We spray crops under contract, fly our own machines and repair them in our own depots. We need a six-rotor spraying drone with a 10 litre tank for ground that is too wet or steep for a tractor.

1. Carry 10 litres (10 kg) of spray and hover with the tank full for 7 minutes.
2. Run on the packs we own: 12 cells, 44.4 V, 16 Ah, 4.5 kg, 210 x 164 x 106 mm plus a 7 mm handle on top, good for 240 A (480 A for 10 s), with a QS10 anti-spark plug on a short lead. One person changes a pack without tools.
3. Spray 1.5 to 4 L/min over a swath of at least 3 m, with the flow measured and no dripping when shut off.
4. Give at least twice the full take-off weight in thrust, for 10 s at a time, against gusts.
5. Pack for the road, without tools or loose parts, into 1.1 x 0.95 m of floor and 0.7 m of height.
6. Weigh no more than 20 kg with the pack in and the tank empty, so that two people can lift it.
7. Take landings at twice its full weight without bending anything.
8. Work outdoors in rain and spray, IP65, from -10 to 40 °C.
9. Hold its height over the crop, warn of obstacles ahead and show the pilot the view.
10. Let our depots change any arm, motor, blade or leg with hand tools and no soldering.
11. We will take 1,500 a year.

The maker should have, in house or through regular suppliers, sheet metal work, machining, casting, plastics and rubber processing, composites, surface treatment and electronics assembly.

## Design

**What the air asks for**

The target of 20 kg plus 10 kg of liquid allows 30 kg. I aim for 18 kg and 28 kg, so each rotor lifts 4.7 kgf in hover. Hover power falls as propeller diameter grows. A 584 mm (23 inch) propeller needs 1.3 N m at 4,000 rpm, which is 545 W at the shaft. Six of them, with losses, draw 3.8 kW or 86 A. Seven minutes at that rate takes about 440 Wh of the pack's 710, which leaves a reserve. An 18 inch propeller would allow a smaller frame, but it needs about 584/457 = 1.28 times the power, and the same energy then lasts only 5.5 minutes. The large propeller wins.

I set the rotors 700 mm from the centre. Neighbours are then also 700 mm apart, with 116 mm between discs. At 6,170 rpm each propeller gives 11 kgf for 3.1 N m. The motor I choose is rated at 1.6 N m and peaks at 3.2, so it drives the propeller directly, without gearing.

**Getting 1.5 m into 1.1 m**

Open, the frame measures about 1.5 m across the pods, so the arms must fold. Folding them down is compact, but the spray nozzles reach 216 mm below the arm, and those on the side arms would swing into the landing gear. I fold all six sideways, the same way round, on vertical pins 332 mm from the centre. At 112 degrees each rotor comes to 437 mm from the centre, just outside its neighbour's joint, where a clip on that joint takes the tube. The blades swing in along their arms. The packed machine is about 960 x 860 mm. The price is that an arm can't fold fully by itself: the ones ahead of it must give way first, so the operator works round the machine.

The open joint has to carry the rotor's full thrust. Full thrust is 108 N, 340 mm beyond the joint's face, or 37 N m. A side latch would leave that moment to the latch and a tongue only 20 mm high. I use a union nut round the whole tube: a fluted sleeve screws onto an M45 x 2 thread on the inner half and pulls a 45 degree cone behind the outer half's collar. Taken as a pull over the 21 mm radius of the face, the moment is 1.8 kN, or about 6 MPa spread over the cone and twice that at its edge; creep and fatigue there are still to be worked out. All three mouldings are glass-filled nylon. The threads of sleeve and inner half are cut on the lathe, so no mould has to unscrew.

Vibration could unscrew a sleeve that is only hand tight, so the stowage clip beside it is also its catch. Swung shut, the clip puts a tooth into one of 24 notches in the sleeve's mouth. A sleeve that turned with 2 N m would press the tooth with 79 N, or 8 MPa in shear, and the notch's flanks are too steep to push it out. The operator swings the clip out by hand before undoing the sleeve. The price is some play: to meet a notch, the tightened sleeve is turned back by up to 15 degrees, or 0.08 mm.

The outer tube is woven carbon, 30 x 1.5 mm. Where it leaves the joint it sees 108 N x 289 mm / 912 mm³ = 34 MPa. Aluminium would also carry that, but weighs 105 g against 61 g. The inner tube is 40 x 1.5 mm aluminium, at 108 N x 555 mm / 1,683 mm³ = 36 MPa beside its clamp. It is short, and it takes rivets and a retaining screw well.

**Hub, pods and propellers**

Two laser-cut 2 mm aluminium plates hold six pairs of die-cast clamps between them. The plates carry the load, while moulded nylon shells and an ASA canopy keep the weather out. At 1,500 sets a year moulds suit the shells, and plates need no tool of their own.

Each motor sits on a die-cast pod that clamps the carbon tube and holds the potted controller. Aluminium takes the controller's heat out through fins into the rotor's wash. The pod's halves stand 0.8 mm apart round the tube so that the clamp can close, with a foam gasket in the gap.

The blades are glass-filled nylon, moulded round brass bushes. At full speed each pulls an estimated 2.1 kN on a 10 mm shoulder bolt. Over the 13 x 5.6 mm bush that is 29 MPa on the plastic, and 27 on the section beside it, before bending. The blade's life must be worked out and spin-tested. The blade's shank keeps its full 5.6 mm thickness to 38 mm from the pivot and then thins gradually, so no step gathers stress.

**Liquid, pack and legs**

The pack lies on top of the tank, directly under the hub, which keeps both masses near the centre. A strap and two folded stops hold it. To change it, the operator pulls the plug, undoes the strap, lifts the pack over the stop and slides it out at the nose.

The tank is rotationally moulded HDPE with a 3 mm wall. Blow moulding would thin the wall round the many recesses and insert pockets. Rotational moulding scatters by about 1%, or 2.8 mm over the 276 mm between the mounting bolts, so the brackets have slots under thick washers. Necks with accurate threads are moulded separately and welded in.

A 5 L/min, 8 bar diaphragm pump feeds four flat-fan nozzles through a flow meter. Each nozzle passes 0.8 L/min at 3 bar, so 4 L/min needs about 4.7 bar. The nozzles hang under the side and rear arms, clear of the camera and forward radar, with the outer two 1.4 m apart. Anti-drip valves shut them.

The legs are 18 x 1.5 mm aluminium tubes splayed 20 degrees on a 566 mm track. At twice full weight each foot takes 137 N. At the socket's bolt hole that is 137 N x 161 mm / 201 mm³ = 110 MPa, or 219 on one skid, against a yield of about 275.

**Current, leads and water**

All six motors at their peak give 12 kW at the shaft, which with losses draws about 320 A. The QS10 connector carries 400 A for 10 s and 180 A lasting, so the flight controller limits the total to 180 A after 10 s. A heavy-copper board shares the current through six XT90 sockets. There is no main fuse, because one that blew in flight would drop the aircraft. A short is left to the pack's protection board, so the buyer must still confirm that every pack has one.

Gaskets close the hub, slit rubber bungs seal the arm tubes round their leads, and a valve in the belly drains what still gets in.

**Building and mending it**

The legs, lower plate and power board go together first, then the clamps and upper plate with bolts slack. Arms are built and cabled on the bench, pushed in to a shoulder and tightened. The tank, spray lines, electronics, canopy and propellers follow.

To change an arm, the depot takes off the canopy and hatch, unplugs the arm's leads and any spray hose, draws one retaining screw and slackens four bolts. Motor leads end in bullet plugs. Legs are held by cross bolts, and each blade by one bolt.

**Against the brief**

1. Payload and hover: 7 minutes take 62% of the pack. Met on paper; the tank's 10 litres are to be measured.
2. Pack: met, but tight. Lifted over its 9 mm stop, the pack clears the hose manifold under the hub by only 4 mm.
3. Spray: the nozzles pass 4 L/min, but the pump's curve must show it at 4.7 bar plus hose losses. The meter covers the range. At 1.5 L/min the nozzles see only about 0.7 bar, below the 1 bar or so that such fans need, so low rates call for smaller tips; fans and anti-drip valves are to be tested there. So is the swath, since rotor wash shapes it.
4. Thrust: 66 kgf against 28 kg, 2.4 times, with a fresh pack. To be tested on a part-used one: twice the weight needs about 5,700 rpm and an estimated 39 V, and the pack sags under that load. If it falls short, the motor needs a faster winding.
5. Packed size: met, 960 x 860 mm and about 600 mm high.
6. Mass: met, 13.5 kg plus the 4.5 kg pack is 18 kg, against 20.
7. Landing: to be tested. The leg tubes pass by the sum above, but their nylon and cast fittings and the 2 mm plate round the sockets still need a drop test. The plate's bending under each socket's 24 N m must be worked out first.
8. IP65 and temperature: to be tested.
9. Two radars and a camera are fitted; their behaviour is to be tested.
10. Repair: met, if spare arms come cabled and spare motors with their plugs on.
11. Volume: the processes suit 1,500 a year, but capacity isn't shown; suppliers must confirm 9,000 arms.

Two weak spots remain. Tightened by hand to 2 N m, the sleeve presses the joint with a few hundred newtons at most, and once turned back to a notch perhaps not at all, so in flight it works as a hook over the cone and not as a preloaded face. Its stiffness and wear need a test, and its O-ring needs fresh grease in service. With so little preload, only the clip's tooth keeps vibration from unscrewing a sleeve and letting an arm fold in flight, and only friction keeps the clip shut. The clip needs a latch, which isn't in the model yet, and the drone can't be released for flight until this catch has passed a vibration test. The compass also sits under the canopy near the power leads. I run these in close pairs and let the flight controller correct for the reported current. If the heading still drifts at full current, the compass needs a mast.

design.py (build123d, millimetres) builds the pieces and their assembly, and ends with product, the parts list, where each made piece names the folder of its shop programs. Its other words: bodies: what moves as one, the first standing still; joins: how the copies of a body hold; joints: a tree, each at 0 in the pose drawn; stops: copies that meet at the end of a range; cables: drawn only; order: each copy with the way it comes from, and how far; show: about six seconds of the product at work; limbs: a latch, tab or flap that bends as part of its piece; yearly: how many are made in a year; spec: the ratings, loads, sizes and flows of such a product; drives: what moves each axis; tools: tool points with their payload; balances: it walks, flies, swims or balances. Part 1 of 4:

FILE: design.py
"""A folding six-rotor drone that sprays crops from a 10 litre tank. The nose points to -y."""
import functools
import math
from collections import namedtuple

from build123d import *


# ---------------------------------------------------------------- layout
ARMS = 6
ARM_ANGLES = [360 // ARMS * k for k in range(ARMS)]
SPRAY_ARMS = [0, 1, 2, 3]  # the side and rear arms carry the nozzles
ROTOR_RADIUS = 700
ARM_Z = 514
DRAFT = 1
RUBBER_STRETCH, GASKET_GRIP = 0.97, 0.6

# ---------------------------------------------------------------- fasteners
CLEARANCE = {3: 3.4, 4: 4.5, 5: 5.5, 6: 6.6}
PITCH = {3: 0.5, 4: 0.7, 5: 0.8, 6: 1}
CAP_HEADS = {3: (5.5, 2.5), 4: (7, 3), 6: (10, 5)}  # ISO 4762: head, key
BUTTON_HEADS = {3: (5.7, 1.65, 2), 4: (7.6, 2.2, 2.5), 6: (10.5, 3.3, 4)}  # ISO 7380: head, height, key
LOCK_NUTS = {4: (7, 3.2, 5), 6: (10, 5.2, 7)}  # ISO 10511: flats, hexagon, height
CLINCH_NUTS = {3: (4.2, 6.3, 1.5), 4: (5.4, 7.9, 2)}  # shank, body, height
WASHER_D, WASHER_BORE, WASHER_T = 12, 6.4, 1.6
LARGE_WASHER = (WASHER_BORE, 18, WASHER_T)  # ISO 7093: bore, outside, thickness
THICK_WASHERS = {4: (4.3, 12, 1.6), 6: (WASHER_BORE, 17, 3)}  # DIN 7349, to bridge slots
WAVE_T = 0.5  # DIN 137 M6, pressed flat

# ---------------------------------------------------------------- hub
HUB_APOTHEM = 165
HUB_SHOULDER_X, HUB_WAIST, HUB_SIDE_Y = 126, (135, 72), 34
PLATE_T = 2
SADDLE_H, SADDLE_GAP, SADDLE_L, SADDLE_WALL = 24, 0.5, 42, 2.5
SADDLE_R, SADDLE_BOLT_X, SADDLE_BOLT_Y = 124, 15, 25
SADDLE_STOP, SADDLE_PIPS, SADDLE_DOWEL_Y, PIP_D = -19, (-9, SADDLE_BOLT_X), 27, 3  # the tube's shoulder, and what locates a saddle
LOWER_PLATE_Z = ARM_Z - SADDLE_H - PLATE_T
UPPER_PLATE_Z = ARM_Z + SADDLE_H
DECK_Z = UPPER_PLATE_Z + PLATE_T
PLATE_INSET, PLATE_CORNER = 11, 6
BELLY_HOLE_D, BELLY_COVER_D, BELLY_COVER_T, BELLY_STOP_D = 76, 104, 2.5, 6
WELL_REAR, WELL_HALF, WELL_DEPTH, WELL_WALL = -18, 21.5, 14, 2  # the belly cover's well, under the main terminals
BARRIER_X, BARRIER_T, BARRIER_TOP = (-9, 23), 2.3, 13  # its wall between plus and minus
DRAIN, DRAIN_STEM_D, DRAIN_HOLE_D, DRAIN_HOLE_R = (-6, 11), 3, 1.6, 3.6
BOARD_POST_R, BOARD_POST_H, BOARD_POST_D, BOARD_POST_ANGLES = 44, 15, 4.2, (30, 150, 270)
BOARD_APOTHEM, BOARD_T = 56, 2
BOARD_Z = LOWER_PLATE_Z + BOARD_POST_H
SOCKET_PIN_R, SOCKET_PIN_PITCH, XT90_AXIS, XT90_WALL = 34, 10.9, 5.2, 1.2  # XT90PW
AUX_R, AUX_ANGLES = 50, (90, 330)  # XT30 outlets
MAIN_LEAD_Y, MAIN_LEAD_D = 10, 8.5  # 6 AWG
LEAD_CLAMP_X, LEAD_CLAMP_L, LEAD_CLAMP_H, LEAD_CLAMP_EAR, LEAD_CLAMP_PITCH = 84, 12, 13, 4, 9.5
LEAD_CLAMP_SCREWS = [(LEAD_CLAMP_X, s * 15.5) for s in (1, -1)]
TERMINAL_D, TERMINAL_H, LUG_W, LUG_T = 8, 7, 12, 1.6
LUG_REACH, LUG_DROP, LUG_ANGLE, LUG_BARREL, LUG_TO_WALL = 11, 2.5, 45, 10, 12  # where its barrel starts
GROMMET_HOLE, GROMMET_BORE = 12, 8
LEAD_HOLE_R, LEAD_HOLE_ANGLES = 76, (30, 210, 330)
HATCH_HOLE_R, HATCH_R, HATCH_SCREW_R = 66, 79, 72  # the power board lifts out through it
HATCH_PORT_R, HATCH_PORT = 50, (12, 22)
SHELL_WALL, SHELL_FLOOR_INSET, SHELL_BOTTOM_Z = 2.5, 30, 476
LOWER_SHELL = [(SHELL_BOTTOM_Z, 13), (483, 7), (ARM_Z - 0.2, 2)]  # height, inset from the outline
SHELL_SCREWS = [(sx * 22, sy * 134) for sx in (1, -1) for sy in (1, -1)]
VENTS, VENT_PITCH, VENT_W, VENT_DEPTH, VENT_TOP_Z = 5, 11, 4, 1.5, 502
UPPER_WALL, UPPER_FLANGE_INSET = 2, 17
UPPER_SHELL = [(ARM_Z, 3.5), (DECK_Z + UPPER_WALL, 5.5)]
GASKET_T, GASKET_SQUEEZED, GASKET_INSETS = 3, 2, (7, 14)
FLOOR_GASKET_INSET, FLOOR_GASKET_T = 7.5, 5
TUBE_SEAL_D, TUBE_SEAL_L, TUBE_SEAL_FACE, TUBE_SEAL_WALL, TUBE_SEAL_X, TUBE_SEAL_SLIT = 38.4, 12, 5, 3, 127, 0.1
ARM_LEADS, LEAD_GRIP = [(SOCKET_PIN_PITCH / 2, 4), (-SOCKET_PIN_PITCH / 2, 4), (0, 2)], 0.3  # plus, minus, signal: place in the seal, diameter
MANIFOLD_Y, MANIFOLD_AXIS = 88, 18
MANIFOLD_SCREWS = [(0, MANIFOLD_Y + s * 21) for s in (1, -1)]
DAMPER_T = 3
COLLAR_D, COLLAR_NECK_D, COLLAR_X = 49, 44, (156, 163.5, 170)

# ---------------------------------------------------------------- canopy
CANOPY_WALL, CANOPY_RIM_Z, NOSE_Z, NOSE_HALF = 2, 540, 514.5, 50
CANOPY_RIM = [(505, -1.5), (551, 1.5), (572, 22), (612, 24)]  # height, inset from the outline
CANOPY_ROWS = [  # y; x and z of the spine's edge, of the valley and of the shoulder; z at the side
    (-175, 55, 552, 100, 553, 125, 553, 553),
    (-140, 55, 565, 100, 556, 125, 555, 553),
    (-100, 56, 583, 96, 561, 120, 560, 554),
    (-60, 54, 595, 88, 571, 110, 571, 556),
    (-20, 50, 599, 80, 581, 100, 585, 559),
    (20, 46, 597, 73, 584, 95, 591, 560),
    (60, 42, 590, 68, 579, 92, 584, 557),
    (100, 40, 579, 65, 569, 90, 570, 554),
    (140, 38, 565, 63, 559, 90, 558, 553),
    (175, 38, 552, 63, 553, 90, 553, 553),
]
CANOPY_SCREWS = [(sx * x, sy * y) for x, y in ((40, 140), (115, 66)) for sx in (1, -1) for sy in (1, -1)]
CAMERA_Z, CAMERA_LAMP_X, CAMERA_SCREW_X, CAMERA_LEAD_Z = 530, 33, 25, 545.5
CANOPY_NOTCH = (24, 2.5)  # for a finger, at the tail

# ---------------------------------------------------------------- arms and folding joints (x from the fold pin)
INNER_TUBE_D, INNER_TUBE_WALL, INNER_TUBE_START = 40, 1.5, SADDLE_R + SADDLE_STOP
OUTER_TUBE_D, OUTER_TUBE_WALL = 30, 1.5
FOLD_X, FOLD_Y, FOLD_ANGLE = 332, -27, 112
FOLD_AHEAD = (112, 105, 95, 80)  # how far the next arms are folded to let one go all the way
FOLD_HOLE, CLIP_HOLE = 6.1, 4.1
HINGE_D, HINGE_BORE, HINGE_START, HINGE_TUBE_END, HINGE_STEP, HINGE_FACE = 46, 36, -67, -19, 9, 28
HINGE_VEE = 2  # the two halves butt in a shallow V, which keys them
HINGE_BOSS_X, HINGE_BOSS_D, HINGE_BOSS_H = -41, 14, 1
HINGE_LUG_H, HINGE_FIN_T, EYE_D, EYE_ROOM = 24, 4, 14, 7.5
TONGUE_H, TONGUE_INNER, TONGUE_OUTER, FLANGE_END = 20, -9, -18.2, 34
RIVET_X, RIVET_ANGLES, RIVET_D, RIVET_GRIP = (-55, -28), (45, 135, 225, 315), 3, 5
TUBE_RIVET_X, TUBE_RIVET_GRIP, TUBE_RIVET_SEAT, RIVET_FLAT_L = 42, 4, 17.2, 6  # on flats under the sleeve
LOCK_START, LOCK_FREE = 12, 20  # the sleeve's mouth, and how far it goes to free the fold
LOCK_D, LOCK_PITCH, LOCK_THREAD, LOCK_RELIEF = 45, 2, (14, HINGE_FACE - 0.6), (30, 34)
LOCK_STOP_X, LOCK_STOP_TIP, LOCK_STOP_L = 36.5, 19.3, 6  # a set screw under the sleeve, which meets the collar when undone
LOCK_COLLAR_D, LOCK_COLLAR = 41.8, (LOCK_STOP_X + 1.5 + LOCK_FREE, 65)  # the sleeve pulls on the 45 degree cone at its end
DRAG_RING_X, DRAG_RING_BORE, DRAG_RING_CORD = 62.3, 39, 2
SLEEVE_D, SLEEVE_END, SLEEVE_FLUTES = 52, 72, 24
SOCKET_D, SOCKET_FLOOR, SOCKET_END, SOCKET_RIBS = 36, 33, 79, 6
CLIP_Y, CLIP_T, CLIP_H, CLIP_REACH, CLIP_JAW, CLIP_MOUTH, CLIP_LIP = 31, 9, 40, 65, 30.5, 26.5, 4.4
CLIP_WAIST, CLIP_SKEW = 22, 9  # the folded tube crosses the jaw so far off square
CLIP_LIP_ROOT, CLIP_LIP_FLEX = (CLIP_REACH - 14, CLIP_WAIST / 2), 4.8  # where a lip bends, and how far as the tube passes
CLIP_SWING, CLIP_CATCH = 183, 47  # its whole swing, and where it meets the folded tube
TOOTH_X, TOOTH_L, TOOTH_W, TOOTH_TIP = 15, 4, 2.4, 6.2  # on the clip: it keeps the lock sleeve from turning
NOTCH_L, NOTCH_W, NOTCH_DEPTH = 7, 3.2, 1.5  # for the tooth, in the sleeve's mouth at each flute

# ---------------------------------------------------------------- drive units (from the rotor axis, at the arm's height)
POD_NOSE, POD_HALF, POD_NECK, POD_CLAMP_END, POD_TUBE_END = 45, 34, -50, -91, -46
POD_TOP, POD_BOTTOM, POD_WALL, POD_FIN_H, POD_CLAMP_D, POD_GAP = 10, 12, 2, 3, 35, 0.4
POD_CLAMP_SCREWS = [(x, s * 20) for x in (-83, -62) for s in (1, -1)]
POD_NOSE_SCREWS = [(38, 12), (38, -12)]
POD_EAR_H, POD_NOSE_SEAT, POD_RIBS = 5, -8, (-88, -77, -72.5, -68, -57, -52.5)
POD_PIN_X, POD_PIN_D = -72.5, 4  # clocks the pod on its tube
POD_GASKET_T, POD_GASKET_W, POD_DRAIN_X, POD_DRAIN_D = 1.2, 3, -44.5, 2.5
PHASE_D, PHASE_X, PHASE_PITCH, PHASE_BUSH_D = 3, -24, 4, 14  # the motor's three leads
BULLET_D, BULLET_X, BULLET_Z, BULLET_PITCH, BULLET_L = 4, 7, 9, 6, 10  # their plugs, on the controller
MOTOR_D, MOTOR_H, MOTOR_SCREW_PCD = 68, 28, 30
STATOR_D, STATOR_Z, STATOR_H, STATOR_SLOTS, MAGNETS = 61, 6, 15, 24, 28
FLUX_RING_BORE, FLUX_RING_Z, BELL_SPIGOT_T = 64.6, (3, 24), 1.3  # the bell's steel rim, and the spigot that it is bonded on
SHAFT_D, BEARING_D, BEARING_W, BEARING_Z = 8, 16, 5, (3, 17)  # 688 bearings
PILOT_H = 3  # the shaft stands out of the bell and centres the yoke
YOKE_SCREWS = [(sx * 8, sy * 11) for sx in (1, -1) for sy in (1, -1)]
YOKE_T, YOKE_W, YOKE_BOSS_D, YOKE_BOSS_H, YOKE_SPINE_W, YOKE_SPINE_H, BAR_T, BAR_GAP = 4, 22, 17, 11.5, 13, 7, 3, 0.2
BLADE_PIVOT, BLADE_ROOT_T, BLADE_PIN_D, BLADE_SWING, BLADE_STOWED = 33, 5.6, 10, 120, 90
BLADE_EYE_D, BLADE_BUSH_D, BLADE_SEAT_D = 27, 13, BLADE_PIN_D + 0.05
BLADE_SHOULDER_L, BLADE_THREAD, BLADE_THREAD_L, BLADE_HEAD_D, BLADE_HEAD_H = 16, 6, 8, 15, 2.5
BLADE_WASHER_D, BLADE_WASHER_BORE, BLADE_WASHER_T = 20, 10.3, 1
BLADE_SPRING_D, BLADE_SPRING_FREE, BLADE_SPRING_FITTED = 14, 5, 2.4  # 47 N as fitted, 18 N a mm, solid at 1
BLADE_Z = YOKE_BOSS_H + BLADE_SPRING_FITTED + BLADE_WASHER_T + BLADE_ROOT_T / 2
BAR_Z = BLADE_Z + BLADE_ROOT_T / 2 + BLADE_WASHER_T
SHOULDER_Z = BAR_Z + BAR_T - BLADE_SHOULDER_L
BLADE_SHANK_X, BLADE_SHANK_W, BLADE_SHANK_FILLET = 13, 21, 15  # the shank leaves the eye at its full thickness, and clears the yoke's posts at full swing
BLADE_EDGE = 0.9
BLADE_ROWS = [  # from the pivot: station, leading edge, chord, pitch angle, thickness, thickness of the edges
    (BLADE_SHANK_X, BLADE_SHANK_W / 2, BLADE_SHANK_W, 0, BLADE_ROOT_T, BLADE_ROOT_T), (19, 11, 23, 1, BLADE_ROOT_T, BLADE_ROOT_T),
    (26, 12, 28, 5, BLADE_ROOT_T, 4.8), (38, 13, 36, 12, BLADE_ROOT_T, 3), (52, 15, 44, 15, 5.2, 1.4),
    (66, 17, 48, 16, 4.6, BLADE_EDGE), (100, 18, 47, 14, 3.8, BLADE_EDGE), (145, 17, 42, 11.5, 3.2, BLADE_EDGE), (190, 15, 35, 9.5, 2.6, BLADE_EDGE),
    (230, 12, 28, 8.5, 2, BLADE_EDGE), (250, 7, 21, 8, 1.7, BLADE_EDGE), (259, 1, 11, 8, 1.4, BLADE_EDGE),
]  # a 23 x 9 inch propeller: 4.7 kgf at 4000 rpm and 1.3 N m, 11 kgf at 6170 rpm and 3.1 N m
BLADE_SECTION = [(0, 0), (0.04, 0.42), (0.15, 0.85), (0.35, 1), (0.6, 0.75), (0.82, 0.38), (1, 0)]  # along the chord, share of the thickness
BLADE_CAMBER, BLADE_HEEL = 0.04, 0.4 - BLADE_EYE_D / 2

# ---------------------------------------------------------------- drop rods (down from the pod)
MOUNT_D, MOUNT_FLANGE_D, MOUNT_FLANGE_T, MOUNT_H, MOUNT_SCREW_Y, MOUNT_FLOOR = 17.5, 23, 4, 62, 12.5, 20
ROD_D, ROD_BORE, ROD_END, ROD_INLET, ROD_THREAD, NOZZLE_STUD = 14, 6, 136, 82, 12, 10
NOZZLE_H, NOZZLE_CAP_H = 43, 22
BRANCH_D, HOSE_DROP, HOSE_BEND_X = 6, 10, 618
TIE_W, TIE_T, INNER_TIE_X, OUTER_TIE_X = 3.6, 1, 240, 575

# ---------------------------------------------------------------- landing gear (z along the legs, from the skid's axis)
TRACK, SKID_Z, SPLAY = 566, 14, 20
SKID_L, GEAR_TUBE_D, GEAR_TUBE_WALL, LEG_Y = 480, 18, 1.5, 66
GEAR_HOLE = 4.2
FITTING_D, FITTING_BORE, FITTING_FLAT = 22.5, 18.1, 11.5
TEE_L, TEE_H, TEE_FLOOR, TEE_BOLT_Z = 30, 42, 11.5, 31
RUNG_Z, RUNG_COLLAR_H, RUNG_H, RUNG_W = (133, 349), 32, 17, 15
LEG_TOP = (LOWER_PLATE_Z - SKID_Z) / math.cos(math.radians(SPLAY))
LEG_TOP_X = TRACK / 2 - LEG_TOP * math.sin(math.radians(SPLAY))
LEG_SOCKET_H, LEG_SOCKET_FLOOR, LEG_SOCKET_BOLT, LEG_FLANGE_T = 46, 9, 34, 4
LEG_SOCKET_BORE = GEAR_TUBE_D + 0.25
LEG_SOCKET_SCREWS = [(x, s * 18) for x in (-11, 5) for s in (1, -1)]
SKID_CAP_D, SKID_CAP_L, SKID_CAP_END, SKID_CAP_BAND = 2 * SKID_Z, 48, 5, 27
HOLDER_Z, HOLDER_H, PLUG_X, PLUG_SIZE, PLUG_GRIP = 428, 46, 25, (17, 38), 0.08
LAMP_Z = 384

# ---------------------------------------------------------------- tank and what it carries
TANK_WALL, TANK_ROUND = 3, 7
TANK_TOP, TANK_BELT, TANK_CHIN, TANK_BOTTOM, TANK_HALF = 356, 303, 265, 204, 160
TANK_FRONT, TANK_BROW, TANK_KEEL_X, TANK_CHEEK_X, TANK_CHIN_X = -155, -140, 62, 126, 45
BAY_HALF, BAY_END, BAY_Z = 97, 128, 340
SHELF_X, SHELF_HALF, SHELF_Z, TANK_BOLT_X, TANK_SEAT_Z = 122, 84, 320, 138, 296
FILLER_Y, FILLER_D, FILLER_TOP, SPOUT_HALF, SPOUT_TOP = 258, 112, 384, 66, 354
NECK_FLANGE, NECK_SPIGOT, NECK_LAND, NECK_CREST = 3, 8, 0.5, 0.8  # the narrow crest seals
OUTLET_Y, OUTLET_D, OUTLET_END, SUMP_HALF, SUMP_Z = 172, 38, 171, 45, 190
Neck = namedtuple("Neck", "d bore height pitch depth play")  # a coarse trapezoidal thread; play is the cap's, on the radius
FILLER_NECK = Neck(FILLER_D, 101, FILLER_TOP - SPOUT_TOP, 8, 2.5, 0.5)
OUTLET_NECK = Neck(OUTLET_D, 29.2, SUMP_Z - OUTLET_END, 5, 2, 0.3)
THREAD_TURNS, THREAD_LEAD_IN, THREAD_FLANK, THREAD_CREST, THREAD_GROOVE = 1.5, 1.5, 15, 0.3, 0.4  # the plain lead-in, crest and groove in pitches
CAP_TOP, CAP_SIDE, CAP_STEP, CAP_H, OUTLET_CAP_H, OUTLET_BOSS_H, CAP_RING_R = 3.5, 2.1, 1.3, 29, 19, 8.5, 40
OUTLET_GRIP_H = 4  # ribs for the fingers
CAP_GASKET_T, CAP_GASKET_SQUEEZED, CAP_GASKET_LAP, VENT_VALVE_D = 2, 1.6, 1.3, 4
INSERT_HOLE, INSERT_DEPTH, INSERT_ROUND, INSERT_FLANGE = 7, 6, 1.5, 3
BRACKET_T, BRACKET_W, BRACKET_R, BRACKET_END, BRACKET_Z = 3, 22, 3, 128, SHELF_Z + WASHER_T
BRACKET_SLOT, TRAY_SLOT, EAR_SLOT = (11.6, 8.4), (8.5, 6), (6, 5)  # they take the tank's 1% of scatter, and its growth with heat
SPACER_D, SPACER_HOLE, SPACER_FLANGE_D, SPACER_FLANGE_T = 12, 12.5, 16, 1.5
TANK_SLOT_W, PANEL_HALF, PANEL_TOP, PANEL_DEPTH, TAIL_INSERT_Z, TAIL_INSERT_ANGLE = 22, 41, 324, 2, 333, 18
CHIN_PANEL, CHIN_PANEL_Y, CHIN_PANEL_DEPTH = (56, 16), -135, 1.2
TRAY_T, TRAY_HALF, TRAY_FRONT, TRAY_REAR, TRAY_TAB_W, TRAY_TAB_H, TRAY_BEND_R = 2, 92, -132, 121, 24, 11, 2
TRAY_SCREWS = [(s * 55, y) for s in (1, -1) for y in (-122, 111)]
TRAY_Z = BAY_Z + INSERT_FLANGE
BATTERY_W, BATTERY_FRONT, BATTERY_REAR, BATTERY_H = 164, -110, 100, 106
STRAP_Y, STRAP_W, STRAP_T = 18, 25, 1.2
RADAR_Z, RADAR_SCREWS = 294, [(sx * 35, sy * 19) for sx in (1, -1) for sy in (1, -1)]
GROUND_RADAR_Y, GROUND_RADAR_Z, GROUND_RADAR_SCREWS = -76, 229, [(sx * 44, sy * 22) for sx in (1, -1) for sy in (1, -1)]
PUMP_Y, PUMP_DROP, PUMP_SCREWS = 25, 31, [(x, s * 27) for x in (-30, 42) for s in (1, -1)]
METER_X, METER_Y, METER_SCREWS = 98, 42, [(0, 14), (0, -14)]
EAR_T = 2.5  # the mounting ears of radars, pump and flow meter

LOW = (Align.CENTER, Align.CENTER, Align.MIN)


def tan(degrees):
    return math.tan(math.radians(degrees))


def polar(radius, degrees):
    return radius * math.cos(math.radians(degrees)), radius * math.sin(math.radians(degrees))


def turned(x, y, degrees):
    c, s = polar(1, degrees)
    return x * c - y * s, x * s + y * c


def revolved(profile, axis=Axis.Z, mode=Mode.ADD):
    """Revolves an outline of (radius, z) about Z, or of (x, radius) about X, into the open part."""
    with BuildSketch(Plane.XZ) as outline:
        Polygon(*profile, align=None)
    revolve(outline.sketch, axis, mode=mode)


def post(places, d, z0, z1, draft=DRAFT, mode=Mode.ADD):
    """Round bosses or holes from z0 to z1: d across at z1, and wider toward z0 by the draft."""
    wide = d + 2 * abs(z1 - z0) * tan(draft)
    below, above = (wide, d) if z0 < z1 else (d, wide)
    with Locations(*[(x, y, min(z0, z1)) for x, y in places]):
        if draft:
            Cone(below / 2, above / 2, abs(z1 - z0), align=LOW, mode=mode)
        else:
            Cylinder(d / 2, abs(z1 - z0), align=LOW, mode=mode)


def holes(places, d, z0, z1):
    post(places, d, z0, z1, 0, Mode.SUBTRACT)


def slots(places, size, depth):
    """Oblong holes along x, from z = 0 up."""
    with BuildSketch() as plan:
        with Locations(*places):
            SlotOverall(*size)
    extrude(plan.sketch, depth, mode=Mode.SUBTRACT)


def block(x0, x1, y0, y1, z0, z1, mode=Mode.ADD, corner=0, taper=0):
    """A box from z0 toward z1, with round upright corners and a taper if wanted."""
    with BuildSketch(Plane.XY.offset(z0)) as plan:
        with Locations(((x0 + x1) / 2, (y0 + y1) / 2)):
            if corner:
                RectangleRounded(abs(x1 - x0), abs(y1 - y0), corner)
            else:
                Rectangle(abs(x1 - x0), abs(y1 - y0))
    extrude(plan.sketch, z1 - z0, taper=taper, mode=mode)


def rod(start, end, d, mode=Mode.ADD):
    """A cylinder between two points."""
    way = Vector(end) - Vector(start)
    with Locations(Plane(start, z_dir=way)):
        Cylinder(d / 2, way.length, align=LOW, mode=mode)


def drafted(sketch, depth, mode=Mode.ADD):
    """Extrudes a sketch to both sides of its plane, the parting, with draft."""
    for way in (1, -1):
        extrude(sketch, way * depth, taper=DRAFT, mode=mode)


# ================================================================ hub
def outline_points(inset):
    """The hub's sixteen-sided plan, square to each arm, moved inward by inset."""
    nx, ny = polar(1, 60)
    quarter = [(HUB_APOTHEM, HUB_SIDE_Y), HUB_WAIST, (HUB_SHOULDER_X, (HUB_APOTHEM - nx * HUB_SHOULDER_X) / ny), (HUB_APOTHEM * (1 - ny) / nx, HUB_APOTHEM)]
    half = quarter + [(-x, y) for x, y in reversed(quarter)]
    ring = [Vector(x, y) for x, y in half + [(-x, -y) for x, y in half]]
    points = []
    for k, corner in enumerate(ring):
        before, after = (corner - ring[k - 1]).normalized(), (ring[(k + 1) % len(ring)] - corner).normalized()
        inward = Vector(-before.Y - after.Y, before.X + after.X) / (1 + before.dot(after))
        points.append(tuple(corner + inward * inset)[:2])
    return points


def outline(inset, z=0):
    with BuildSketch(Plane.XY.offset(z)) as plan:
        Polygon(*outline_points(inset), align=None)
    return plan.sketch


def hub_body(levels, wall=0):
    """A faceted solid through the hub's plan at each (height, inset)."""
    with BuildPart() as body:
        loft([outline(inset + wall, z) for z, inset in levels], ruled=True)
    return body.part


def arm_ways():
    """The six round ways through the shells in which the collars sit."""
    with BuildPart() as ways:
        for angle in ARM_ANGLES:
            rod((*polar(COLLAR_X[0] - 8, angle), ARM_Z), (*polar(COLLAR_X[2], angle), ARM_Z), COLLAR_NECK_D)
    return ways.part


def saddle_bolts():
    return [turned(SADDLE_R + sx * SADDLE_BOLT_X, sy * SADDLE_BOLT_Y, a) for a in ARM_ANGLES for sx in (1, -1) for sy in (1, -1)]


def leg_screws():
    return [(side * (LEG_TOP_X + x), s * LEG_Y + y) for side in (1, -1) for s in (1, -1) for x, y in LEG_SOCKET_SCREWS]


def board_posts():
    return [polar(BOARD_POST_R, a) for a in BOARD_POST_ANGLES]


def lead_holes():
    return [polar(LEAD_HOLE_R, a) for a in LEAD_HOLE_ANGLES]


def hatch_screws():
    return [polar(HATCH_SCREW_R, a + 30) for a in ARM_ANGLES]


def retaining_screws():
    return [polar(SADDLE_R, a) for a in ARM_ANGLES]


def pip_holes():
    return [polar(SADDLE_R + x, a) for a in ARM_ANGLES for x in SADDLE_PIPS]


def cover_screws():
    """The first three go into the board's posts."""
    return board_posts() + [polar(BOARD_POST_R, a + 180) for a in BOARD_POST_ANGLES]


def belly_nuts():
    return SHELL_SCREWS + MANIFOLD_SCREWS + LEAD_CLAMP_SCREWS + cover_screws()[len(BOARD_POST_ANGLES):]


def lug_barrel(y=0, z=0):
    """Where the barrel of a lug starts whose palm lies at y and z; z points along the lead."""
    return Pos(LUG_REACH, y, z - LUG_DROP) * Rot(0, 90 + LUG_ANGLE, 0)


def lead_wall(y=0):
    """On the inside of the belly cover's slanted wall, where a main lead passes it; measured from the lower plate's underside."""
    return lug_barrel(y, BOARD_POST_H - TERMINAL_H) * Pos(0, 0, LUG_TO_WALL)


def plate_plan():
    with BuildSketch() as plan:
        Polygon(*outline_points(PLATE_INSET), align=None)
        fillet(plan.vertices(), PLATE_CORNER)
    return plan.sketch


def make_lower_plate():
    with BuildPart() as plate:
        extrude(plate_plan(), PLATE_T)
        holes([(0, 0)], BELLY_HOLE_D, 0, PLATE_T)
        holes(saddle_bolts() + leg_screws(), CLINCH_NUTS[4][0], 0, PLATE_T)
        holes(belly_nuts(), CLINCH_NUTS[3][0], 0, PLATE_T)
        holes(board_posts(), BOARD_POST_D, 0, PLATE_T)
        holes(pip_holes(), CLEARANCE[3], 0, PLATE_T)
        holes(lead_holes(), GROMMET_HOLE, 0, PLATE_T)
    return plate.part


def make_upper_plate():
    with BuildPart() as plate:
        extrude(plate_plan(), PLATE_T)
        holes([(0, 0)], 2 * HATCH_HOLE_R, 0, PLATE_T)
        holes(saddle_bolts(), CLEARANCE[4], 0, PLATE_T)
        holes(retaining_screws() + pip_holes(), CLEARANCE[3], 0, PLATE_T)
        holes(CANOPY_SCREWS + hatch_screws(), CLINCH_NUTS[3][0], 0, PLATE_T)
    return plate.part


def make_hatch():
    with BuildPart() as hatch:
        with BuildSketch() as plan:
            RegularPolygon(HATCH_R, 12)
            fillet(plan.vertices(), 10)
            with PolarLocations(HATCH_PORT_R, ARMS):
                RectangleRounded(*HATCH_PORT, 3, mode=Mode.SUBTRACT)
        extrude(amount=PLATE_T)
        holes(hatch_screws(), CLEARANCE[3], 0, PLATE_T)
    return hatch.part


def cover_well(skin):
    """The outside of the belly cover's well, moved inward by skin."""
    with BuildPart() as well:
        block(WELL_REAR + skin, BELLY_HOLE_D / 2, skin - WELL_HALF, WELL_HALF - skin, -GASKET_SQUEEZED, skin - WELL_DEPTH, corner=6 - skin, taper=2)
        split(bisect_by=Plane(lead_wall()).offset(WELL_WALL - skin), keep=Keep.BOTTOM)
    return well.part


def cover_tunnel(skin):
    """The outside of the hollow in which the leads leave the belly cover, moved into the plastic by skin."""
    half, roof = WELL_HALF - WELL_WALL + skin, GROMMET_HOLE / 2 + 2.3 + skin
    with BuildPart() as tunnel:
        block(0, BELLY_COVER_D / 2, -half, half, -GASKET_SQUEEZED - BELLY_COVER_T, BARRIER_TOP, taper=2)
        split(bisect_by=Plane(lead_wall()).offset(WELL_WALL - skin))
        split(bisect_by=Plane(lead_wall() * Pos(-roof, 0, 0) * Rot(0, 90, 0)))
    return tunnel.part


def make_belly_cover(drilled=True):
    """The insulating lid under the main terminals, with a wall between plus and minus; z = 0 is the lower plate's underside"""
    seat, floor = -GASKET_SQUEEZED, WELL_WALL - WELL_DEPTH
    with BuildPart() as barrier:
        block(*BARRIER_X, -BARRIER_T / 2, BARRIER_T / 2, floor - 1, BARRIER_TOP, taper=0.6)
        split(bisect_by=Plane(lead_wall()).offset(WELL_WALL / 2), keep=Keep.BOTTOM)
    with BuildPart() as cover:
        post([(0, 0)], BELLY_COVER_D, seat, seat - BELLY_COVER_T, 2)
        add([cover_well(0), cover_tunnel(WELL_WALL)])
        add([cover_well(WELL_WALL), cover_tunnel(0)], mode=Mode.SUBTRACT)
        add(barrier.part)
        post(cover_screws(), BELLY_STOP_D, seat, 0, 0)  # they limit the gasket's squeeze
        holes(cover_screws(), CLEARANCE[3], seat - BELLY_COVER_T, 0)
        holes([DRAIN], DRAIN_STEM_D, -WELL_DEPTH, floor)
        holes([(DRAIN[0] + s * DRAIN_HOLE_R, DRAIN[1]) for s in (1, -1)], DRAIN_HOLE_D, -WELL_DEPTH, floor)
        if drilled:
            with Locations(lead_wall(MAIN_LEAD_Y), lead_wall(-MAIN_LEAD_Y)):
                Cylinder(GROMMET_HOLE / 2, WELL_WALL, align=LOW, mode=Mode.SUBTRACT)
    return cover.part


def make_belly_gasket():
    with BuildPart() as gasket:
        Cylinder(BELLY_COVER_D / 2, GASKET_T, align=LOW)
        holes([(0, 0)], BELLY_HOLE_D, 0, GASKET_T)
        holes(cover_screws(), BELLY_STOP_D, 0, GASKET_T)
    return gasket.part


def make_drain_valve():
    """An umbrella, buttoned under the belly cover's drain holes: what gets into the hub runs out, and no spray comes in"""
    stem, rim = DRAIN_STEM_D / 2, DRAIN_HOLE_R + 2.4
    with BuildPart() as valve:
        revolved([(0, -1.3), (stem + 1, -1.1), (rim, -0.4), (rim, 0), (stem, 0), (stem, WELL_WALL), (stem + 0.6, WELL_WALL), (stem - 0.5, WELL_WALL + 2), (0, WELL_WALL + 2)])
    return valve.part


def make_lead_clamp():
    """Holds the two main leads up under the lower plate, out of the battery's way; its two halves are drawn as one"""
    half, ear = LEAD_CLAMP_L / 2, LEAD_CLAMP_SCREWS[0][1]
    with BuildPart() as clamp:
        block(-half, half, -ear - 5, ear + 5, 0, -LEAD_CLAMP_EAR, corner=3)
        block(-half, half, -LEAD_CLAMP_PITCH - 2, LEAD_CLAMP_PITCH + 2, 0, -LEAD_CLAMP_H)
        fillet(clamp.faces().sort_by(Axis.Z)[0].edges().filter_by(Axis.X), 5)
        for y in (LEAD_CLAMP_PITCH / 2, -LEAD_CLAMP_PITCH / 2):
            rod((-half, y, -LEAD_CLAMP_H / 2), (half, y, -LEAD_CLAMP_H / 2), MAIN_LEAD_D, Mode.SUBTRACT)
        holes([(0, ear), (0, -ear)], CLEARANCE[3], -LEAD_CLAMP_EAR, 0)
    return clamp.part


def saddle_posts():
    return [(sx * SADDLE_BOLT_X, sy * SADDLE_BOLT_Y) for sx in (1, -1) for sy in (1, -1)]


def saddle_bore():
    """The tube's seat, with a lead-in at its mouth and a shoulder at its end."""
    radius, mouth = INNER_TUBE_D / 2, SADDLE_L / 2 - 1
    with BuildPart() as bore:
        revolved([(-2 * SADDLE_L, 0), (-2 * SADDLE_L, radius - INNER_TUBE_WALL), (SADDLE_STOP - 0.3, radius - INNER_TUBE_WALL), (SADDLE_STOP, radius), (mouth, radius), (mouth + 2.5, radius + 1.5), (2 * SADDLE_L, radius + 1.5), (2 * SADDLE_L, 0)], Axis.X)
    return bore.part


def make_saddle(drilled=True):
    """Half of an arm's root clamp; the tube's axis is X. Two pips set it in its plate, a dowel on the other half"""
    radius = INNER_TUBE_D / 2
    with BuildPart() as saddle:
        rod((-SADDLE_L / 2 - 2, 0, 0), (SADDLE_L / 2 + 2, 0, 0), 2 * (radius + SADDLE_WALL))
        split(bisect_by=Plane.XY.offset(SADDLE_GAP))
        block(-SADDLE_L / 2 - 2, SADDLE_L / 2 + 2, -SADDLE_BOLT_Y - 6, SADDLE_BOLT_Y + 6, SADDLE_GAP, SADDLE_GAP + SADDLE_WALL, corner=5, taper=3)
        for x in (SADDLE_BOLT_X, -SADDLE_BOLT_X):
            block(x - 2, x + 2, -SADDLE_BOLT_Y, SADDLE_BOLT_Y, SADDLE_GAP, SADDLE_H, taper=2)
        post(saddle_posts(), 8, SADDLE_GAP, SADDLE_H, 1.5)
        post(saddle_posts(), 3, SADDLE_H, SADDLE_GAP, 1.5, Mode.SUBTRACT)
        post([(0, 0)], 7, radius - 1, SADDLE_H, 3)
        block(-SADDLE_L / 2 - 1, SADDLE_L / 2 + 1, -40, 40, SADDLE_GAP, SADDLE_H, Mode.INTERSECT, taper=3)
        post([(x, 0) for x in SADDLE_PIPS], 5, radius - 1, SADDLE_H, 3)
        post([(x, 0) for x in SADDLE_PIPS], PIP_D - 0.2, SADDLE_H, SADDLE_H + PLATE_T - 0.3, 3)
        post([(0, SADDLE_DOWEL_Y)], PIP_D - 0.3, SADDLE_GAP, -SADDLE_GAP - SADDLE_WALL, 2)
        post([(0, -SADDLE_DOWEL_Y)], PIP_D + 0.2, SADDLE_H, SADDLE_GAP, 3, Mode.SUBTRACT)
        add(saddle_bore(), mode=Mode.SUBTRACT)
        if drilled:
            holes(saddle_posts(), CLEARANCE[4], 0, SADDLE_H)
            holes([(0, 0)], 3, 0, SADDLE_H)
    return saddle.part


def leg_ways():
    """The four openings in the lower shell through which the leg sockets reach the plate."""
    with BuildPart() as ways:
        for sx in (1, -1):
            for sy in (1, -1):
                block(sx * 90, sx * 180, sy * (LEG_Y - 28), sy * (LEG_Y + 28), SHELL_BOTTOM_Z - 1, LOWER_PLATE_Z + 0.5, taper=3)
    return ways.part


def lower_shell_room(wall):
    return hub_body([(SHELL_BOTTOM_Z + wall, LOWER_SHELL[0][1] - wall / 2), (LOWER_SHELL[1][0] + wall / 3, LOWER_SHELL[1][1]), (ARM_Z + 0.8, LOWER_SHELL[2][1] - 0.15)], wall)


def make_lower_shell():
    (low_z, low_inset), (high_z, high_inset) = LOWER_SHELL[1:]
    with BuildPart() as shell:
        add(hub_body(LOWER_SHELL))
        add(lower_shell_room(SHELL_WALL), mode=Mode.SUBTRACT)
        extrude(outline(SHELL_FLOOR_INSET, SHELL_BOTTOM_Z), SHELL_WALL, mode=Mode.SUBTRACT)
        post(SHELL_SCREWS, 22, SHELL_BOTTOM_Z, SHELL_BOTTOM_Z + SHELL_WALL, 0)
        post(SHELL_SCREWS, 12, SHELL_BOTTOM_Z + 1, LOWER_PLATE_Z, 2)
        post(SHELL_SCREWS, 7.5, SHELL_BOTTOM_Z, LOWER_PLATE_Z - SHELL_WALL, 2, Mode.SUBTRACT)
        holes(SHELL_SCREWS, CLEARANCE[3], SHELL_BOTTOM_Z, LOWER_PLATE_Z)
        lean = (low_inset - high_inset) / (high_z - low_z)
        for angle, pitch, top in ((270, VENT_PITCH, VENT_TOP_Z), (240, 7, 490), (300, 7, 490)):
            floor = HUB_APOTHEM - low_inset - VENT_DEPTH
            for k in range(VENTS):
                with BuildSketch(Plane.XZ.rotated((0, 0, angle)).offset((k - (VENTS - 1) / 2) * pitch)) as groove:
                    Polygon((floor - 4 * lean, low_z - 4), (floor + 8, low_z - 4), (floor + 8, top), (floor + (top - low_z) * lean, top), align=None)
                extrude(groove.sketch, VENT_W / 2, both=True, mode=Mode.SUBTRACT)
        add(leg_ways(), mode=Mode.SUBTRACT)
        add(arm_ways(), mode=Mode.SUBTRACT)
    return shell.part


def upper_shell_room(wall):
    return hub_body([(ARM_Z - 1, UPPER_SHELL[0][1] - 0.07), (DECK_Z + UPPER_WALL - wall, UPPER_SHELL[1][1] - 0.14)], wall)


def make_upper_shell():
    with BuildPart() as shell:
        add(hub_body(UPPER_SHELL))
        add(upper_shell_room(UPPER_WALL), mode=Mode.SUBTRACT)
        extrude(outline(UPPER_FLANGE_INSET, DECK_Z), UPPER_WALL, mode=Mode.SUBTRACT)
        post(CANOPY_SCREWS, 20, DECK_Z, DECK_Z + UPPER_WALL, 0)
        holes(CANOPY_SCREWS, CLEARANCE[3], DECK_Z, DECK_Z + UPPER_WALL)
        holes(saddle_bolts(), 8.5, DECK_Z, DECK_Z + UPPER_WALL)
        add(arm_ways(), mode=Mode.SUBTRACT)
    return shell.part


def make_canopy_gasket():
    with BuildPart() as gasket:
        extrude(outline(GASKET_INSETS[0]), GASKET_T)
        extrude(outline(GASKET_INSETS[1]), GASKET_T, mode=Mode.SUBTRACT)
    return gasket.part


def make_floor_gasket():
    """Stuck round the lower plate's edge, it shuts the slot between plate and shell"""
    with BuildPart() as gasket:
        extrude(outline(FLOOR_GASKET_INSET), FLOOR_GASKET_T)
        extrude(plate_plan(), FLOOR_GASKET_T, mode=Mode.SUBTRACT)
    return gasket.part


def make_tube_seal():
    """A bung that keeps what enters at the fold out of the hub. Each lead is pressed along its slit into a tight hole of its own, and the tube squeezes the slit shut"""
    radius = TUBE_SEAL_D / 2
    with BuildPart() as seal:
        revolved([(0, 0), (radius, 0), (radius, TUBE_SEAL_L - 2), (radius - 1.2, TUBE_SEAL_L), (radius - TUBE_SEAL_WALL + 0.2, TUBE_SEAL_L), (radius - TUBE_SEAL_WALL, TUBE_SEAL_FACE), (0, TUBE_SEAL_FACE)])
        for y, d in ARM_LEADS:
            holes([(0, y)], d - LEAD_GRIP, 0, TUBE_SEAL_FACE)
        block(-TUBE_SEAL_SLIT / 2, TUBE_SEAL_SLIT / 2, -SOCKET_PIN_PITCH / 2, TUBE_SEAL_D, 0, TUBE_SEAL_L, Mode.SUBTRACT)
    return seal.part


def make_arm_collar():
    inner, step, outer = COLLAR_X
    bore, neck, rim = RUBBER_STRETCH * INNER_TUBE_D / 2, COLLAR_NECK_D / 2, COLLAR_D / 2
    with BuildPart() as collar:
        revolved([(bore, 0), (neck, 0), (neck, step - inner), (rim, step - inner), (rim, outer - inner - 2), (rim - 2, outer - inner), (bore, outer - inner)])
    return collar.part

# ================================================================ canopy
def crown(wall):
    """All that lies under the canopy's top: a spine between two valleys and two shoulders."""
    sections = []
    for y, spine_x, spine_z, valley_x, valley_z, shoulder_x, shoulder_z, side_z in CANOPY_ROWS:
        half = [(spine_x / 2, spine_z + 1.5), (spine_x, spine_z - 1), (valley_x, valley_z), (shoulder_x, shoulder_z), (150, side_z), (185, 552)]
        points = [(x, y, z - wall) for x, z in [*[(-x, z) for x, z in reversed(half)], (0, spine_z + 2), *half]]
        with BuildLine() as section:
            add(Edge.make_spline([Vector(p) for p in points], parameters=list(range(len(points)))))
            Polyline(points[-1], (185, y, 490), (-185, y, 490), points[0])
        sections.append(Face(section.wire()))
    with BuildPart() as under:
        loft(sections)
    return under.part


@functools.cache
def canopy_body(wall):
    """The canopy's skin moved inward by wall, as a solid that runs on below the rim."""
    levels = [(z - 0.4 * wall, inset) for z, inset in CANOPY_RIM]
    with BuildPart() as body:
        add(hub_body(levels, wall))
        add(crown(1.1 * wall), mode=Mode.INTERSECT)
    return body.part


def under_rim():
    """All that lies below the canopy's rim, which drops at the nose to carry the camera."""
    with BuildPart() as under:
        block(-260, 260, -260, 260, 470, CANOPY_RIM_Z)
        with BuildSketch(Plane.XZ.offset(120)) as flap:
            Polygon((-NOSE_HALF, NOSE_Z), (NOSE_HALF, NOSE_Z), (NOSE_HALF + 14, CANOPY_RIM_Z + 1), (-NOSE_HALF - 14, CANOPY_RIM_Z + 1), align=None)
        extrude(flap.sketch, 150, mode=Mode.SUBTRACT)
        with BuildSketch(Plane.XZ.offset(4 - HUB_APOTHEM)) as notch:
            with Locations((0, CANOPY_RIM_Z)):
                Trapezoid(CANOPY_NOTCH[0] + 4 * CANOPY_NOTCH[1], 2 * CANOPY_NOTCH[1], 35)
        extrude(notch.sketch, -100)
    return under.part


def canopy_screw_wells():
    with BuildPart() as wells:
        post(CANOPY_SCREWS, 6.2, 580, DECK_Z + UPPER_WALL + 2, 0.6)
    return wells.part


def camera_holes():
    """(x, z, diameter, depth) in the nose flap. The lead goes on through a notch in the sealing rib, and lifts off with the canopy."""
    return [(CAMERA_SCREW_X, CAMERA_Z, CLEARANCE[3], 4), (-CAMERA_SCREW_X, CAMERA_Z, CLEARANCE[3], 4), (0, CAMERA_LEAD_Z, 5, 6), (0, CAMERA_LEAD_Z, 3.5, 13)]


def make_canopy(drilled=True):
    seat = DECK_Z + UPPER_WALL
    with BuildPart() as inside:  # sealing rib and screw bosses
        add(hub_body([(seat + GASKET_SQUEEZED, 9.5), (575, 9.1)]))
        add(hub_body([(seat + GASKET_SQUEEZED, 10.7), (575, 11.1)]), mode=Mode.SUBTRACT)
        post(CANOPY_SCREWS, 9.4, 580, seat, 0.6)
        add(canopy_body(CANOPY_WALL / 2), mode=Mode.INTERSECT)
    with BuildPart() as canopy:
        add(canopy_body(0))
        add(canopy_body(CANOPY_WALL), mode=Mode.SUBTRACT)
        add(under_rim(), mode=Mode.SUBTRACT)
        add(inside.part)
        add(canopy_screw_wells(), mode=Mode.SUBTRACT)
        holes(CANOPY_SCREWS, CLEARANCE[3], seat, seat + 3)
        for x, z, d, depth in camera_holes() * drilled:
            rod((x, -HUB_APOTHEM - 3, z), (x, depth - HUB_APOTHEM, z), d, Mode.SUBTRACT)
    return canopy.part


def nose_place(depth):
    """On the nose flap at the camera's height, depth behind its face; z points ahead and y up."""
    (z0, inset0), (z1, inset1) = CANOPY_RIM[:2]
    lean = (inset1 - inset0) / (z1 - z0)
    y = -HUB_APOTHEM + inset0 + lean * (CAMERA_Z - z0)
    return Plane((0, y, CAMERA_Z), x_dir=(1, 0, 0), z_dir=(0, -1, lean)).offset(-depth).location


def make_camera():
    with BuildPart() as camera:
        with BuildSketch() as face:
            Polygon((-51, -8), (-42, -15), (42, -15), (51, -8), (51, 9), (40, 18), (-40, 18), (-51, 9), align=None)
            fillet(face.vertices(), 8)
        extrude(amount=21)
        chamfer(camera.faces().sort_by(Axis.Z)[-1].edges(), 2.5)
        holes([(CAMERA_LAMP_X, 0), (-CAMERA_LAMP_X, 0)], 18, 17, 21)
        block(-10, 10, -5, 10, 15, 21, Mode.SUBTRACT, corner=3)
        post([(0, 2.5)], 11, 15, 20, 0)
        holes([(0, 2.5)], 7, 19, 20)
        holes([(CAMERA_SCREW_X, 0), (-CAMERA_SCREW_X, 0)], 3, 0, 7)
    return camera.part


def make_camera_lamp():
    with BuildPart() as lens:
        Cylinder(9, 4.5, align=LOW)
        fillet(lens.edges().sort_by(Axis.Z)[-1], 1.5)
    return lens.part


# ================================================================ electrics in the hub
def make_power_board():
    with BuildPart() as board:
        with BuildSketch():
            RegularPolygon(BOARD_APOTHEM, ARMS, major_radius=False, rotation=30)
        extrude(amount=BOARD_T)
        holes(board_posts(), 3.2, 0, BOARD_T)
        holes([turned(SOCKET_PIN_R, s * SOCKET_PIN_PITCH / 2, a) for a in ARM_ANGLES for s in (1, -1)], 3.8, 0, BOARD_T)
        holes([(0, MAIN_LEAD_Y), (0, -MAIN_LEAD_Y)], TERMINAL_D, 0, BOARD_T)
    return board.part


def make_main_terminal():
    """Soldered into the board from below; z = 0 is the board's underside."""
    with BuildPart() as terminal:
        spigot = TERMINAL_D / 2 - 0.05
        revolved([(3, -TERMINAL_H), (LUG_W / 2, -TERMINAL_H), (LUG_W / 2, 0), (spigot, 0), (spigot, BOARD_T + 1), (3, BOARD_T + 1)])
    return terminal.part


def make_main_lug():
    """Angled crimp lug; z = 0 is the face that lies on its terminal."""
    with BuildPart() as lug:
        with BuildSketch() as palm:
            with Locations((LUG_REACH / 2 - 1, 0)):
                SlotCenterToCenter(LUG_REACH - 2, LUG_W)
        extrude(palm.sketch, -LUG_T)
        with Locations(lug_barrel()):
            Cylinder(MAIN_LEAD_D / 2, LUG_BARREL, align=LOW)
        with Locations(lug_barrel() * Pos(0, 0, 3)):
            Cylinder(2.75, LUG_BARREL, align=LOW, mode=Mode.SUBTRACT)
        holes([(0, 0)], WASHER_BORE, 0, -LUG_T)
    return lug.part


def xt90_shell(x0, x1, grow, mode=Mode.ADD):
    """The section of an XT90 connector, lying on the board; the bevelled side is the minus."""
    with BuildSketch(Plane.YZ.offset(x0)) as section:
        with Locations((0, XT90_AXIS)):
            Rectangle(18.4 + 2 * grow, 2 * (XT90_AXIS - XT90_WALL + grow))
        chamfer(section.vertices().group_by(Axis.X)[0], 2 + 0.6 * grow)
    extrude(section.sketch, x1 - x0, mode=mode)


def make_arm_socket():
    """XT90PW-F: the live side has the sunk contacts. It faces +x."""
    with BuildPart() as socket:
        xt90_shell(-2.5, 13, XT90_WALL)
        xt90_shell(13, 24.6, 0)
        for s in (1, -1):
            rod((13, s * SOCKET_PIN_PITCH / 2, XT90_AXIS), (25, s * SOCKET_PIN_PITCH / 2, XT90_AXIS), 4.48, Mode.SUBTRACT)
            post([(0, s * SOCKET_PIN_PITCH / 2)], 3.6, -BOARD_T - 1, 1, 0)
    return socket.part


def make_arm_plug():
    with BuildPart() as plug:
        xt90_shell(13, 38, XT90_WALL)
        xt90_shell(13, 24.6, 0, Mode.SUBTRACT)
        for s in (1, -1):
            rod((14, s * SOCKET_PIN_PITCH / 2, XT90_AXIS), (25, s * SOCKET_PIN_PITCH / 2, XT90_AXIS), 4.5)
    return plug.part


def module(length, width, height, ports):
    """A sealed avionics case with a row of sockets in each end."""
    with BuildPart() as case:
        block(-length / 2, length / 2, -width / 2, width / 2, 0, height, corner=4)
        chamfer(case.faces().sort_by(Axis.Z)[-1].edges(), 1.2)
        with Locations((length / 2, 0, height / 2), (-length / 2, 0, height / 2)):
            with GridLocations(1, 9, 1, ports):
                Box(6, 7, 5, mode=Mode.SUBTRACT)
    return case.part


def make_flight_controller():
    return module(72, 46, 17, 4)


def make_power_module():
    return module(53, 34, 14, 2)


def make_receiver():
    return module(50, 36, 13, 3)


def make_bus_hub():
    return module(56, 36, 14, 3)


def make_satellite_antenna():
    with BuildPart() as puck:
        Cylinder(24, 15, align=LOW)
        fillet(puck.edges().sort_by(Axis.Z)[-1], 6)
    return puck.part


def make_damper_pad():
    with BuildPart() as pad:
        block(-32, 32, -20, 20, 0, DAMPER_T, corner=3)
    return pad.part


def grommet(sheet, hole, lead):
    with BuildPart() as ring:
        bore, neck, rim = lead / 2, hole / 2, hole / 2 + 2
        revolved([(bore, -1.5), (rim, -1.5), (rim, 0), (neck, 0), (neck, sheet), (rim, sheet), (rim, sheet + 1.5), (bore, sheet + 1.5)])
    return ring.part


def make_plate_grommet():
    return grommet(PLATE_T, GROMMET_HOLE, GROMMET_BORE)


def make_port_grommet():
    width, length = HATCH_PORT
    with BuildPart() as ring:
        for grow, z0, z1, mode in ((1.5, -1.2, 0, Mode.ADD), (0, 0, PLATE_T, Mode.ADD), (1.5, PLATE_T, PLATE_T + 1.2, Mode.ADD), (-1, -2, PLATE_T + 2, Mode.SUBTRACT)):
            block(-width / 2 - grow, width / 2 + grow, -length / 2 - grow, length / 2 + grow, z0, z1, mode, corner=3 + grow)
    return ring.part


def make_cover_grommet():
    return grommet(WELL_WALL, GROMMET_HOLE, MAIN_LEAD_D)  # stretched on its lead


# ================================================================ arms
INNER_TUBE_L = FOLD_X + HINGE_TUBE_END - INNER_TUBE_START
OUTER_TUBE_L = ROTOR_RADIUS + POD_TUBE_END - FOLD_X - SOCKET_FLOOR


def rivet_ways(rows=RIVET_X):
    """(x from the fold pin, direction) of each rivet."""
    return [(x, Vector(0, *polar(1, a))) for x in rows for a in RIVET_ANGLES]


def rivet_holes(rows, origin=0):
    """Drills the open part, whose own origin lies so far from the fold pin."""
    for x, way in rivet_ways(rows):
        centre = Vector(x - origin, 0, 0)
        rod(centre + way * 10, centre + way * 30, RIVET_D + 0.1, Mode.SUBTRACT)


def make_inner_tube():
    with BuildPart() as tube:
        rod((0, 0, 0), (INNER_TUBE_L, 0, 0), INNER_TUBE_D)
        rod((0, 0, 0), (INNER_TUBE_L, 0, 0), INNER_TUBE_D - 2 * INNER_TUBE_WALL, Mode.SUBTRACT)
        holes([(SADDLE_R - INNER_TUBE_START, 0)], CLEARANCE[3], 0, INNER_TUBE_D)
        rivet_holes(RIVET_X, INNER_TUBE_START - FOLD_X)
    return tube.part


def make_outer_tube():
    """The holes at both ends come from one jig, so rivets and pod pin set the rotor upright."""
    with BuildPart() as tube:
        rod((0, 0, 0), (OUTER_TUBE_L, 0, 0), OUTER_TUBE_D)
        rod((0, 0, 0), (OUTER_TUBE_L, 0, 0), OUTER_TUBE_D - 2 * OUTER_TUBE_WALL, Mode.SUBTRACT)
        holes([(OUTER_TUBE_L + POD_PIN_X - POD_TUBE_END, 0)], POD_PIN_D + 0.1, -OUTER_TUBE_D, 0)
        rivet_holes([TUBE_RIVET_X], SOCKET_FLOOR)
    return tube.part


def side_fin(x0, x1, z0, z1, reach):
    """A fin that stands out from the hinge's parting plane, y = 0, to y = reach."""
    with BuildPart() as fin:
        with BuildSketch(Plane.XZ) as root:
            with Locations(((x0 + x1) / 2, (z0 + z1) / 2)):
                Rectangle(abs(x1 - x0), abs(z1 - z0))
        extrude(root.sketch, -reach, taper=0.6)
    return fin.part


def lug_face(z, y):
    """The height of a lug's drafted outer face at y."""
    return z - abs(y) * tan(0.6)


def cut_butt_face(far):
    """Takes off the open part all that lies between the V of the fold's parting and x = far."""
    wing = HINGE_FACE + HINGE_D * tan(HINGE_VEE)
    with BuildSketch(Plane.XZ) as vee:
        Polygon((HINGE_FACE, 0), (wing, HINGE_D), (far, HINGE_D), (far, -HINGE_D), (wing, -HINGE_D), align=None)
    extrude(vee.sketch, HINGE_D, both=True, mode=Mode.SUBTRACT)


HINGE_END = HINGE_FACE + 0.8


def make_inner_hinge(drilled=True):
    """Riveted on the inner tube: fold lugs on -y, clip lugs on +y, and the lock sleeve's thread at its end."""
    radius, slot, crest, (start, end) = HINGE_D / 2, TONGUE_H / 2, LOCK_D / 2, LOCK_THREAD
    root = crest - 0.65 * LOCK_PITCH
    with BuildPart() as lugs:
        for s in (1, -1):
            for z in (slot, HINGE_LUG_H - HINGE_FIN_T):
                add(side_fin(-18, 10, s * z, s * (z + HINGE_FIN_T), FOLD_Y - 10))
            add(side_fin(-9, 10, s * (HINGE_LUG_H - HINGE_FIN_T), s * HINGE_LUG_H, CLIP_Y + 7))
            add(side_fin(6.5, 9.8, s * (slot + 1), s * (HINGE_LUG_H - 1), FOLD_Y - 4))
        add(side_fin(-EYE_ROOM - 3.3, -EYE_ROOM + 0.35, 1 - HINGE_LUG_H, HINGE_LUG_H - 1, FOLD_Y - 9))
        add(side_fin(-17.8, -14.5, 1 - HINGE_LUG_H, HINGE_LUG_H - 1, FOLD_Y + 2))
        with BuildSketch() as plan:
            Polygon((-20, 0), (-20, FOLD_Y + 2), (-11, FOLD_Y - 9.5), (11, FOLD_Y - 9.5), (11, CLIP_Y + 6.5), (-7, CLIP_Y + 6.5), (-10, 0), align=None)
            fillet([v for v in plan.vertices() if abs(v.Y) > 1 and v.X > -15], 6)
        extrude(plan.sketch, HINGE_LUG_H + 1, both=True, mode=Mode.INTERSECT)
    with BuildPart() as hinge:
        revolved([(HINGE_START, 0), (HINGE_START, radius - 0.8), (HINGE_START + 0.8, radius), (HINGE_STEP, radius), (HINGE_STEP + 1.5, root), (start - 1, root), (start, crest), (end, crest), (HINGE_END, root), (HINGE_END, 0)], Axis.X)
        cut_butt_face(2 * HINGE_FACE)
        for x, d, s in [(HINGE_BOSS_X, HINGE_BOSS_D, 1), (HINGE_BOSS_X, HINGE_BOSS_D, -1), *[(x, HINGE_BOSS_D / 2, s) for x in RIVET_X for s in (1, -1)]]:
            with Locations(Plane((x, 0, s * (radius - 2)), z_dir=(0, 0, s))):
                Cone(d / 2, d / 2 - 1.2, HINGE_BOSS_H + 1.8, align=LOW)
                with Locations((0, 0, HINGE_BOSS_H + 1.8)):
                    Cone(d / 2 - 1.2, 0, 0.2, align=LOW)
        add(lugs.part)
        add(hinge_bores(), mode=Mode.SUBTRACT)
        with BuildSketch(Plane.XZ.offset(8)) as way:
            with Locations(((HINGE_FACE + 2 - EYE_ROOM + 0.6) / 2, 0)):
                Rectangle(HINGE_FACE + 2 + EYE_ROOM - 0.6, TONGUE_H + 16 * tan(0.6))
        extrude(way.sketch, 16, taper=-0.6, mode=Mode.SUBTRACT)
        if drilled:
            holes([(0, FOLD_Y)], FOLD_HOLE, -HINGE_LUG_H, HINGE_LUG_H)
            holes([(0, CLIP_Y)], CLIP_HOLE, -HINGE_LUG_H, HINGE_LUG_H)
            rivet_holes(RIVET_X)
    return hinge.part


def hinge_bores():
    """The inner tube's seat with the room beyond its shoulder, and the throat under the thread."""
    radius = INNER_TUBE_D / 2 + 0.05
    with BuildPart() as seat:
        revolved([(HINGE_START, 0), (HINGE_START, radius + 0.45), (HINGE_TUBE_END, radius), (HINGE_TUBE_END, radius - 0.45), (HINGE_STEP, radius - 0.72), (HINGE_STEP, 0)], Axis.X)
    with BuildPart() as throat:
        revolved([(HINGE_STEP, 0), (HINGE_STEP, HINGE_BORE / 2 - 0.2), (HINGE_END, HINGE_BORE / 2), (HINGE_END, 0)], Axis.X)
    return [seat.part, throat.part]
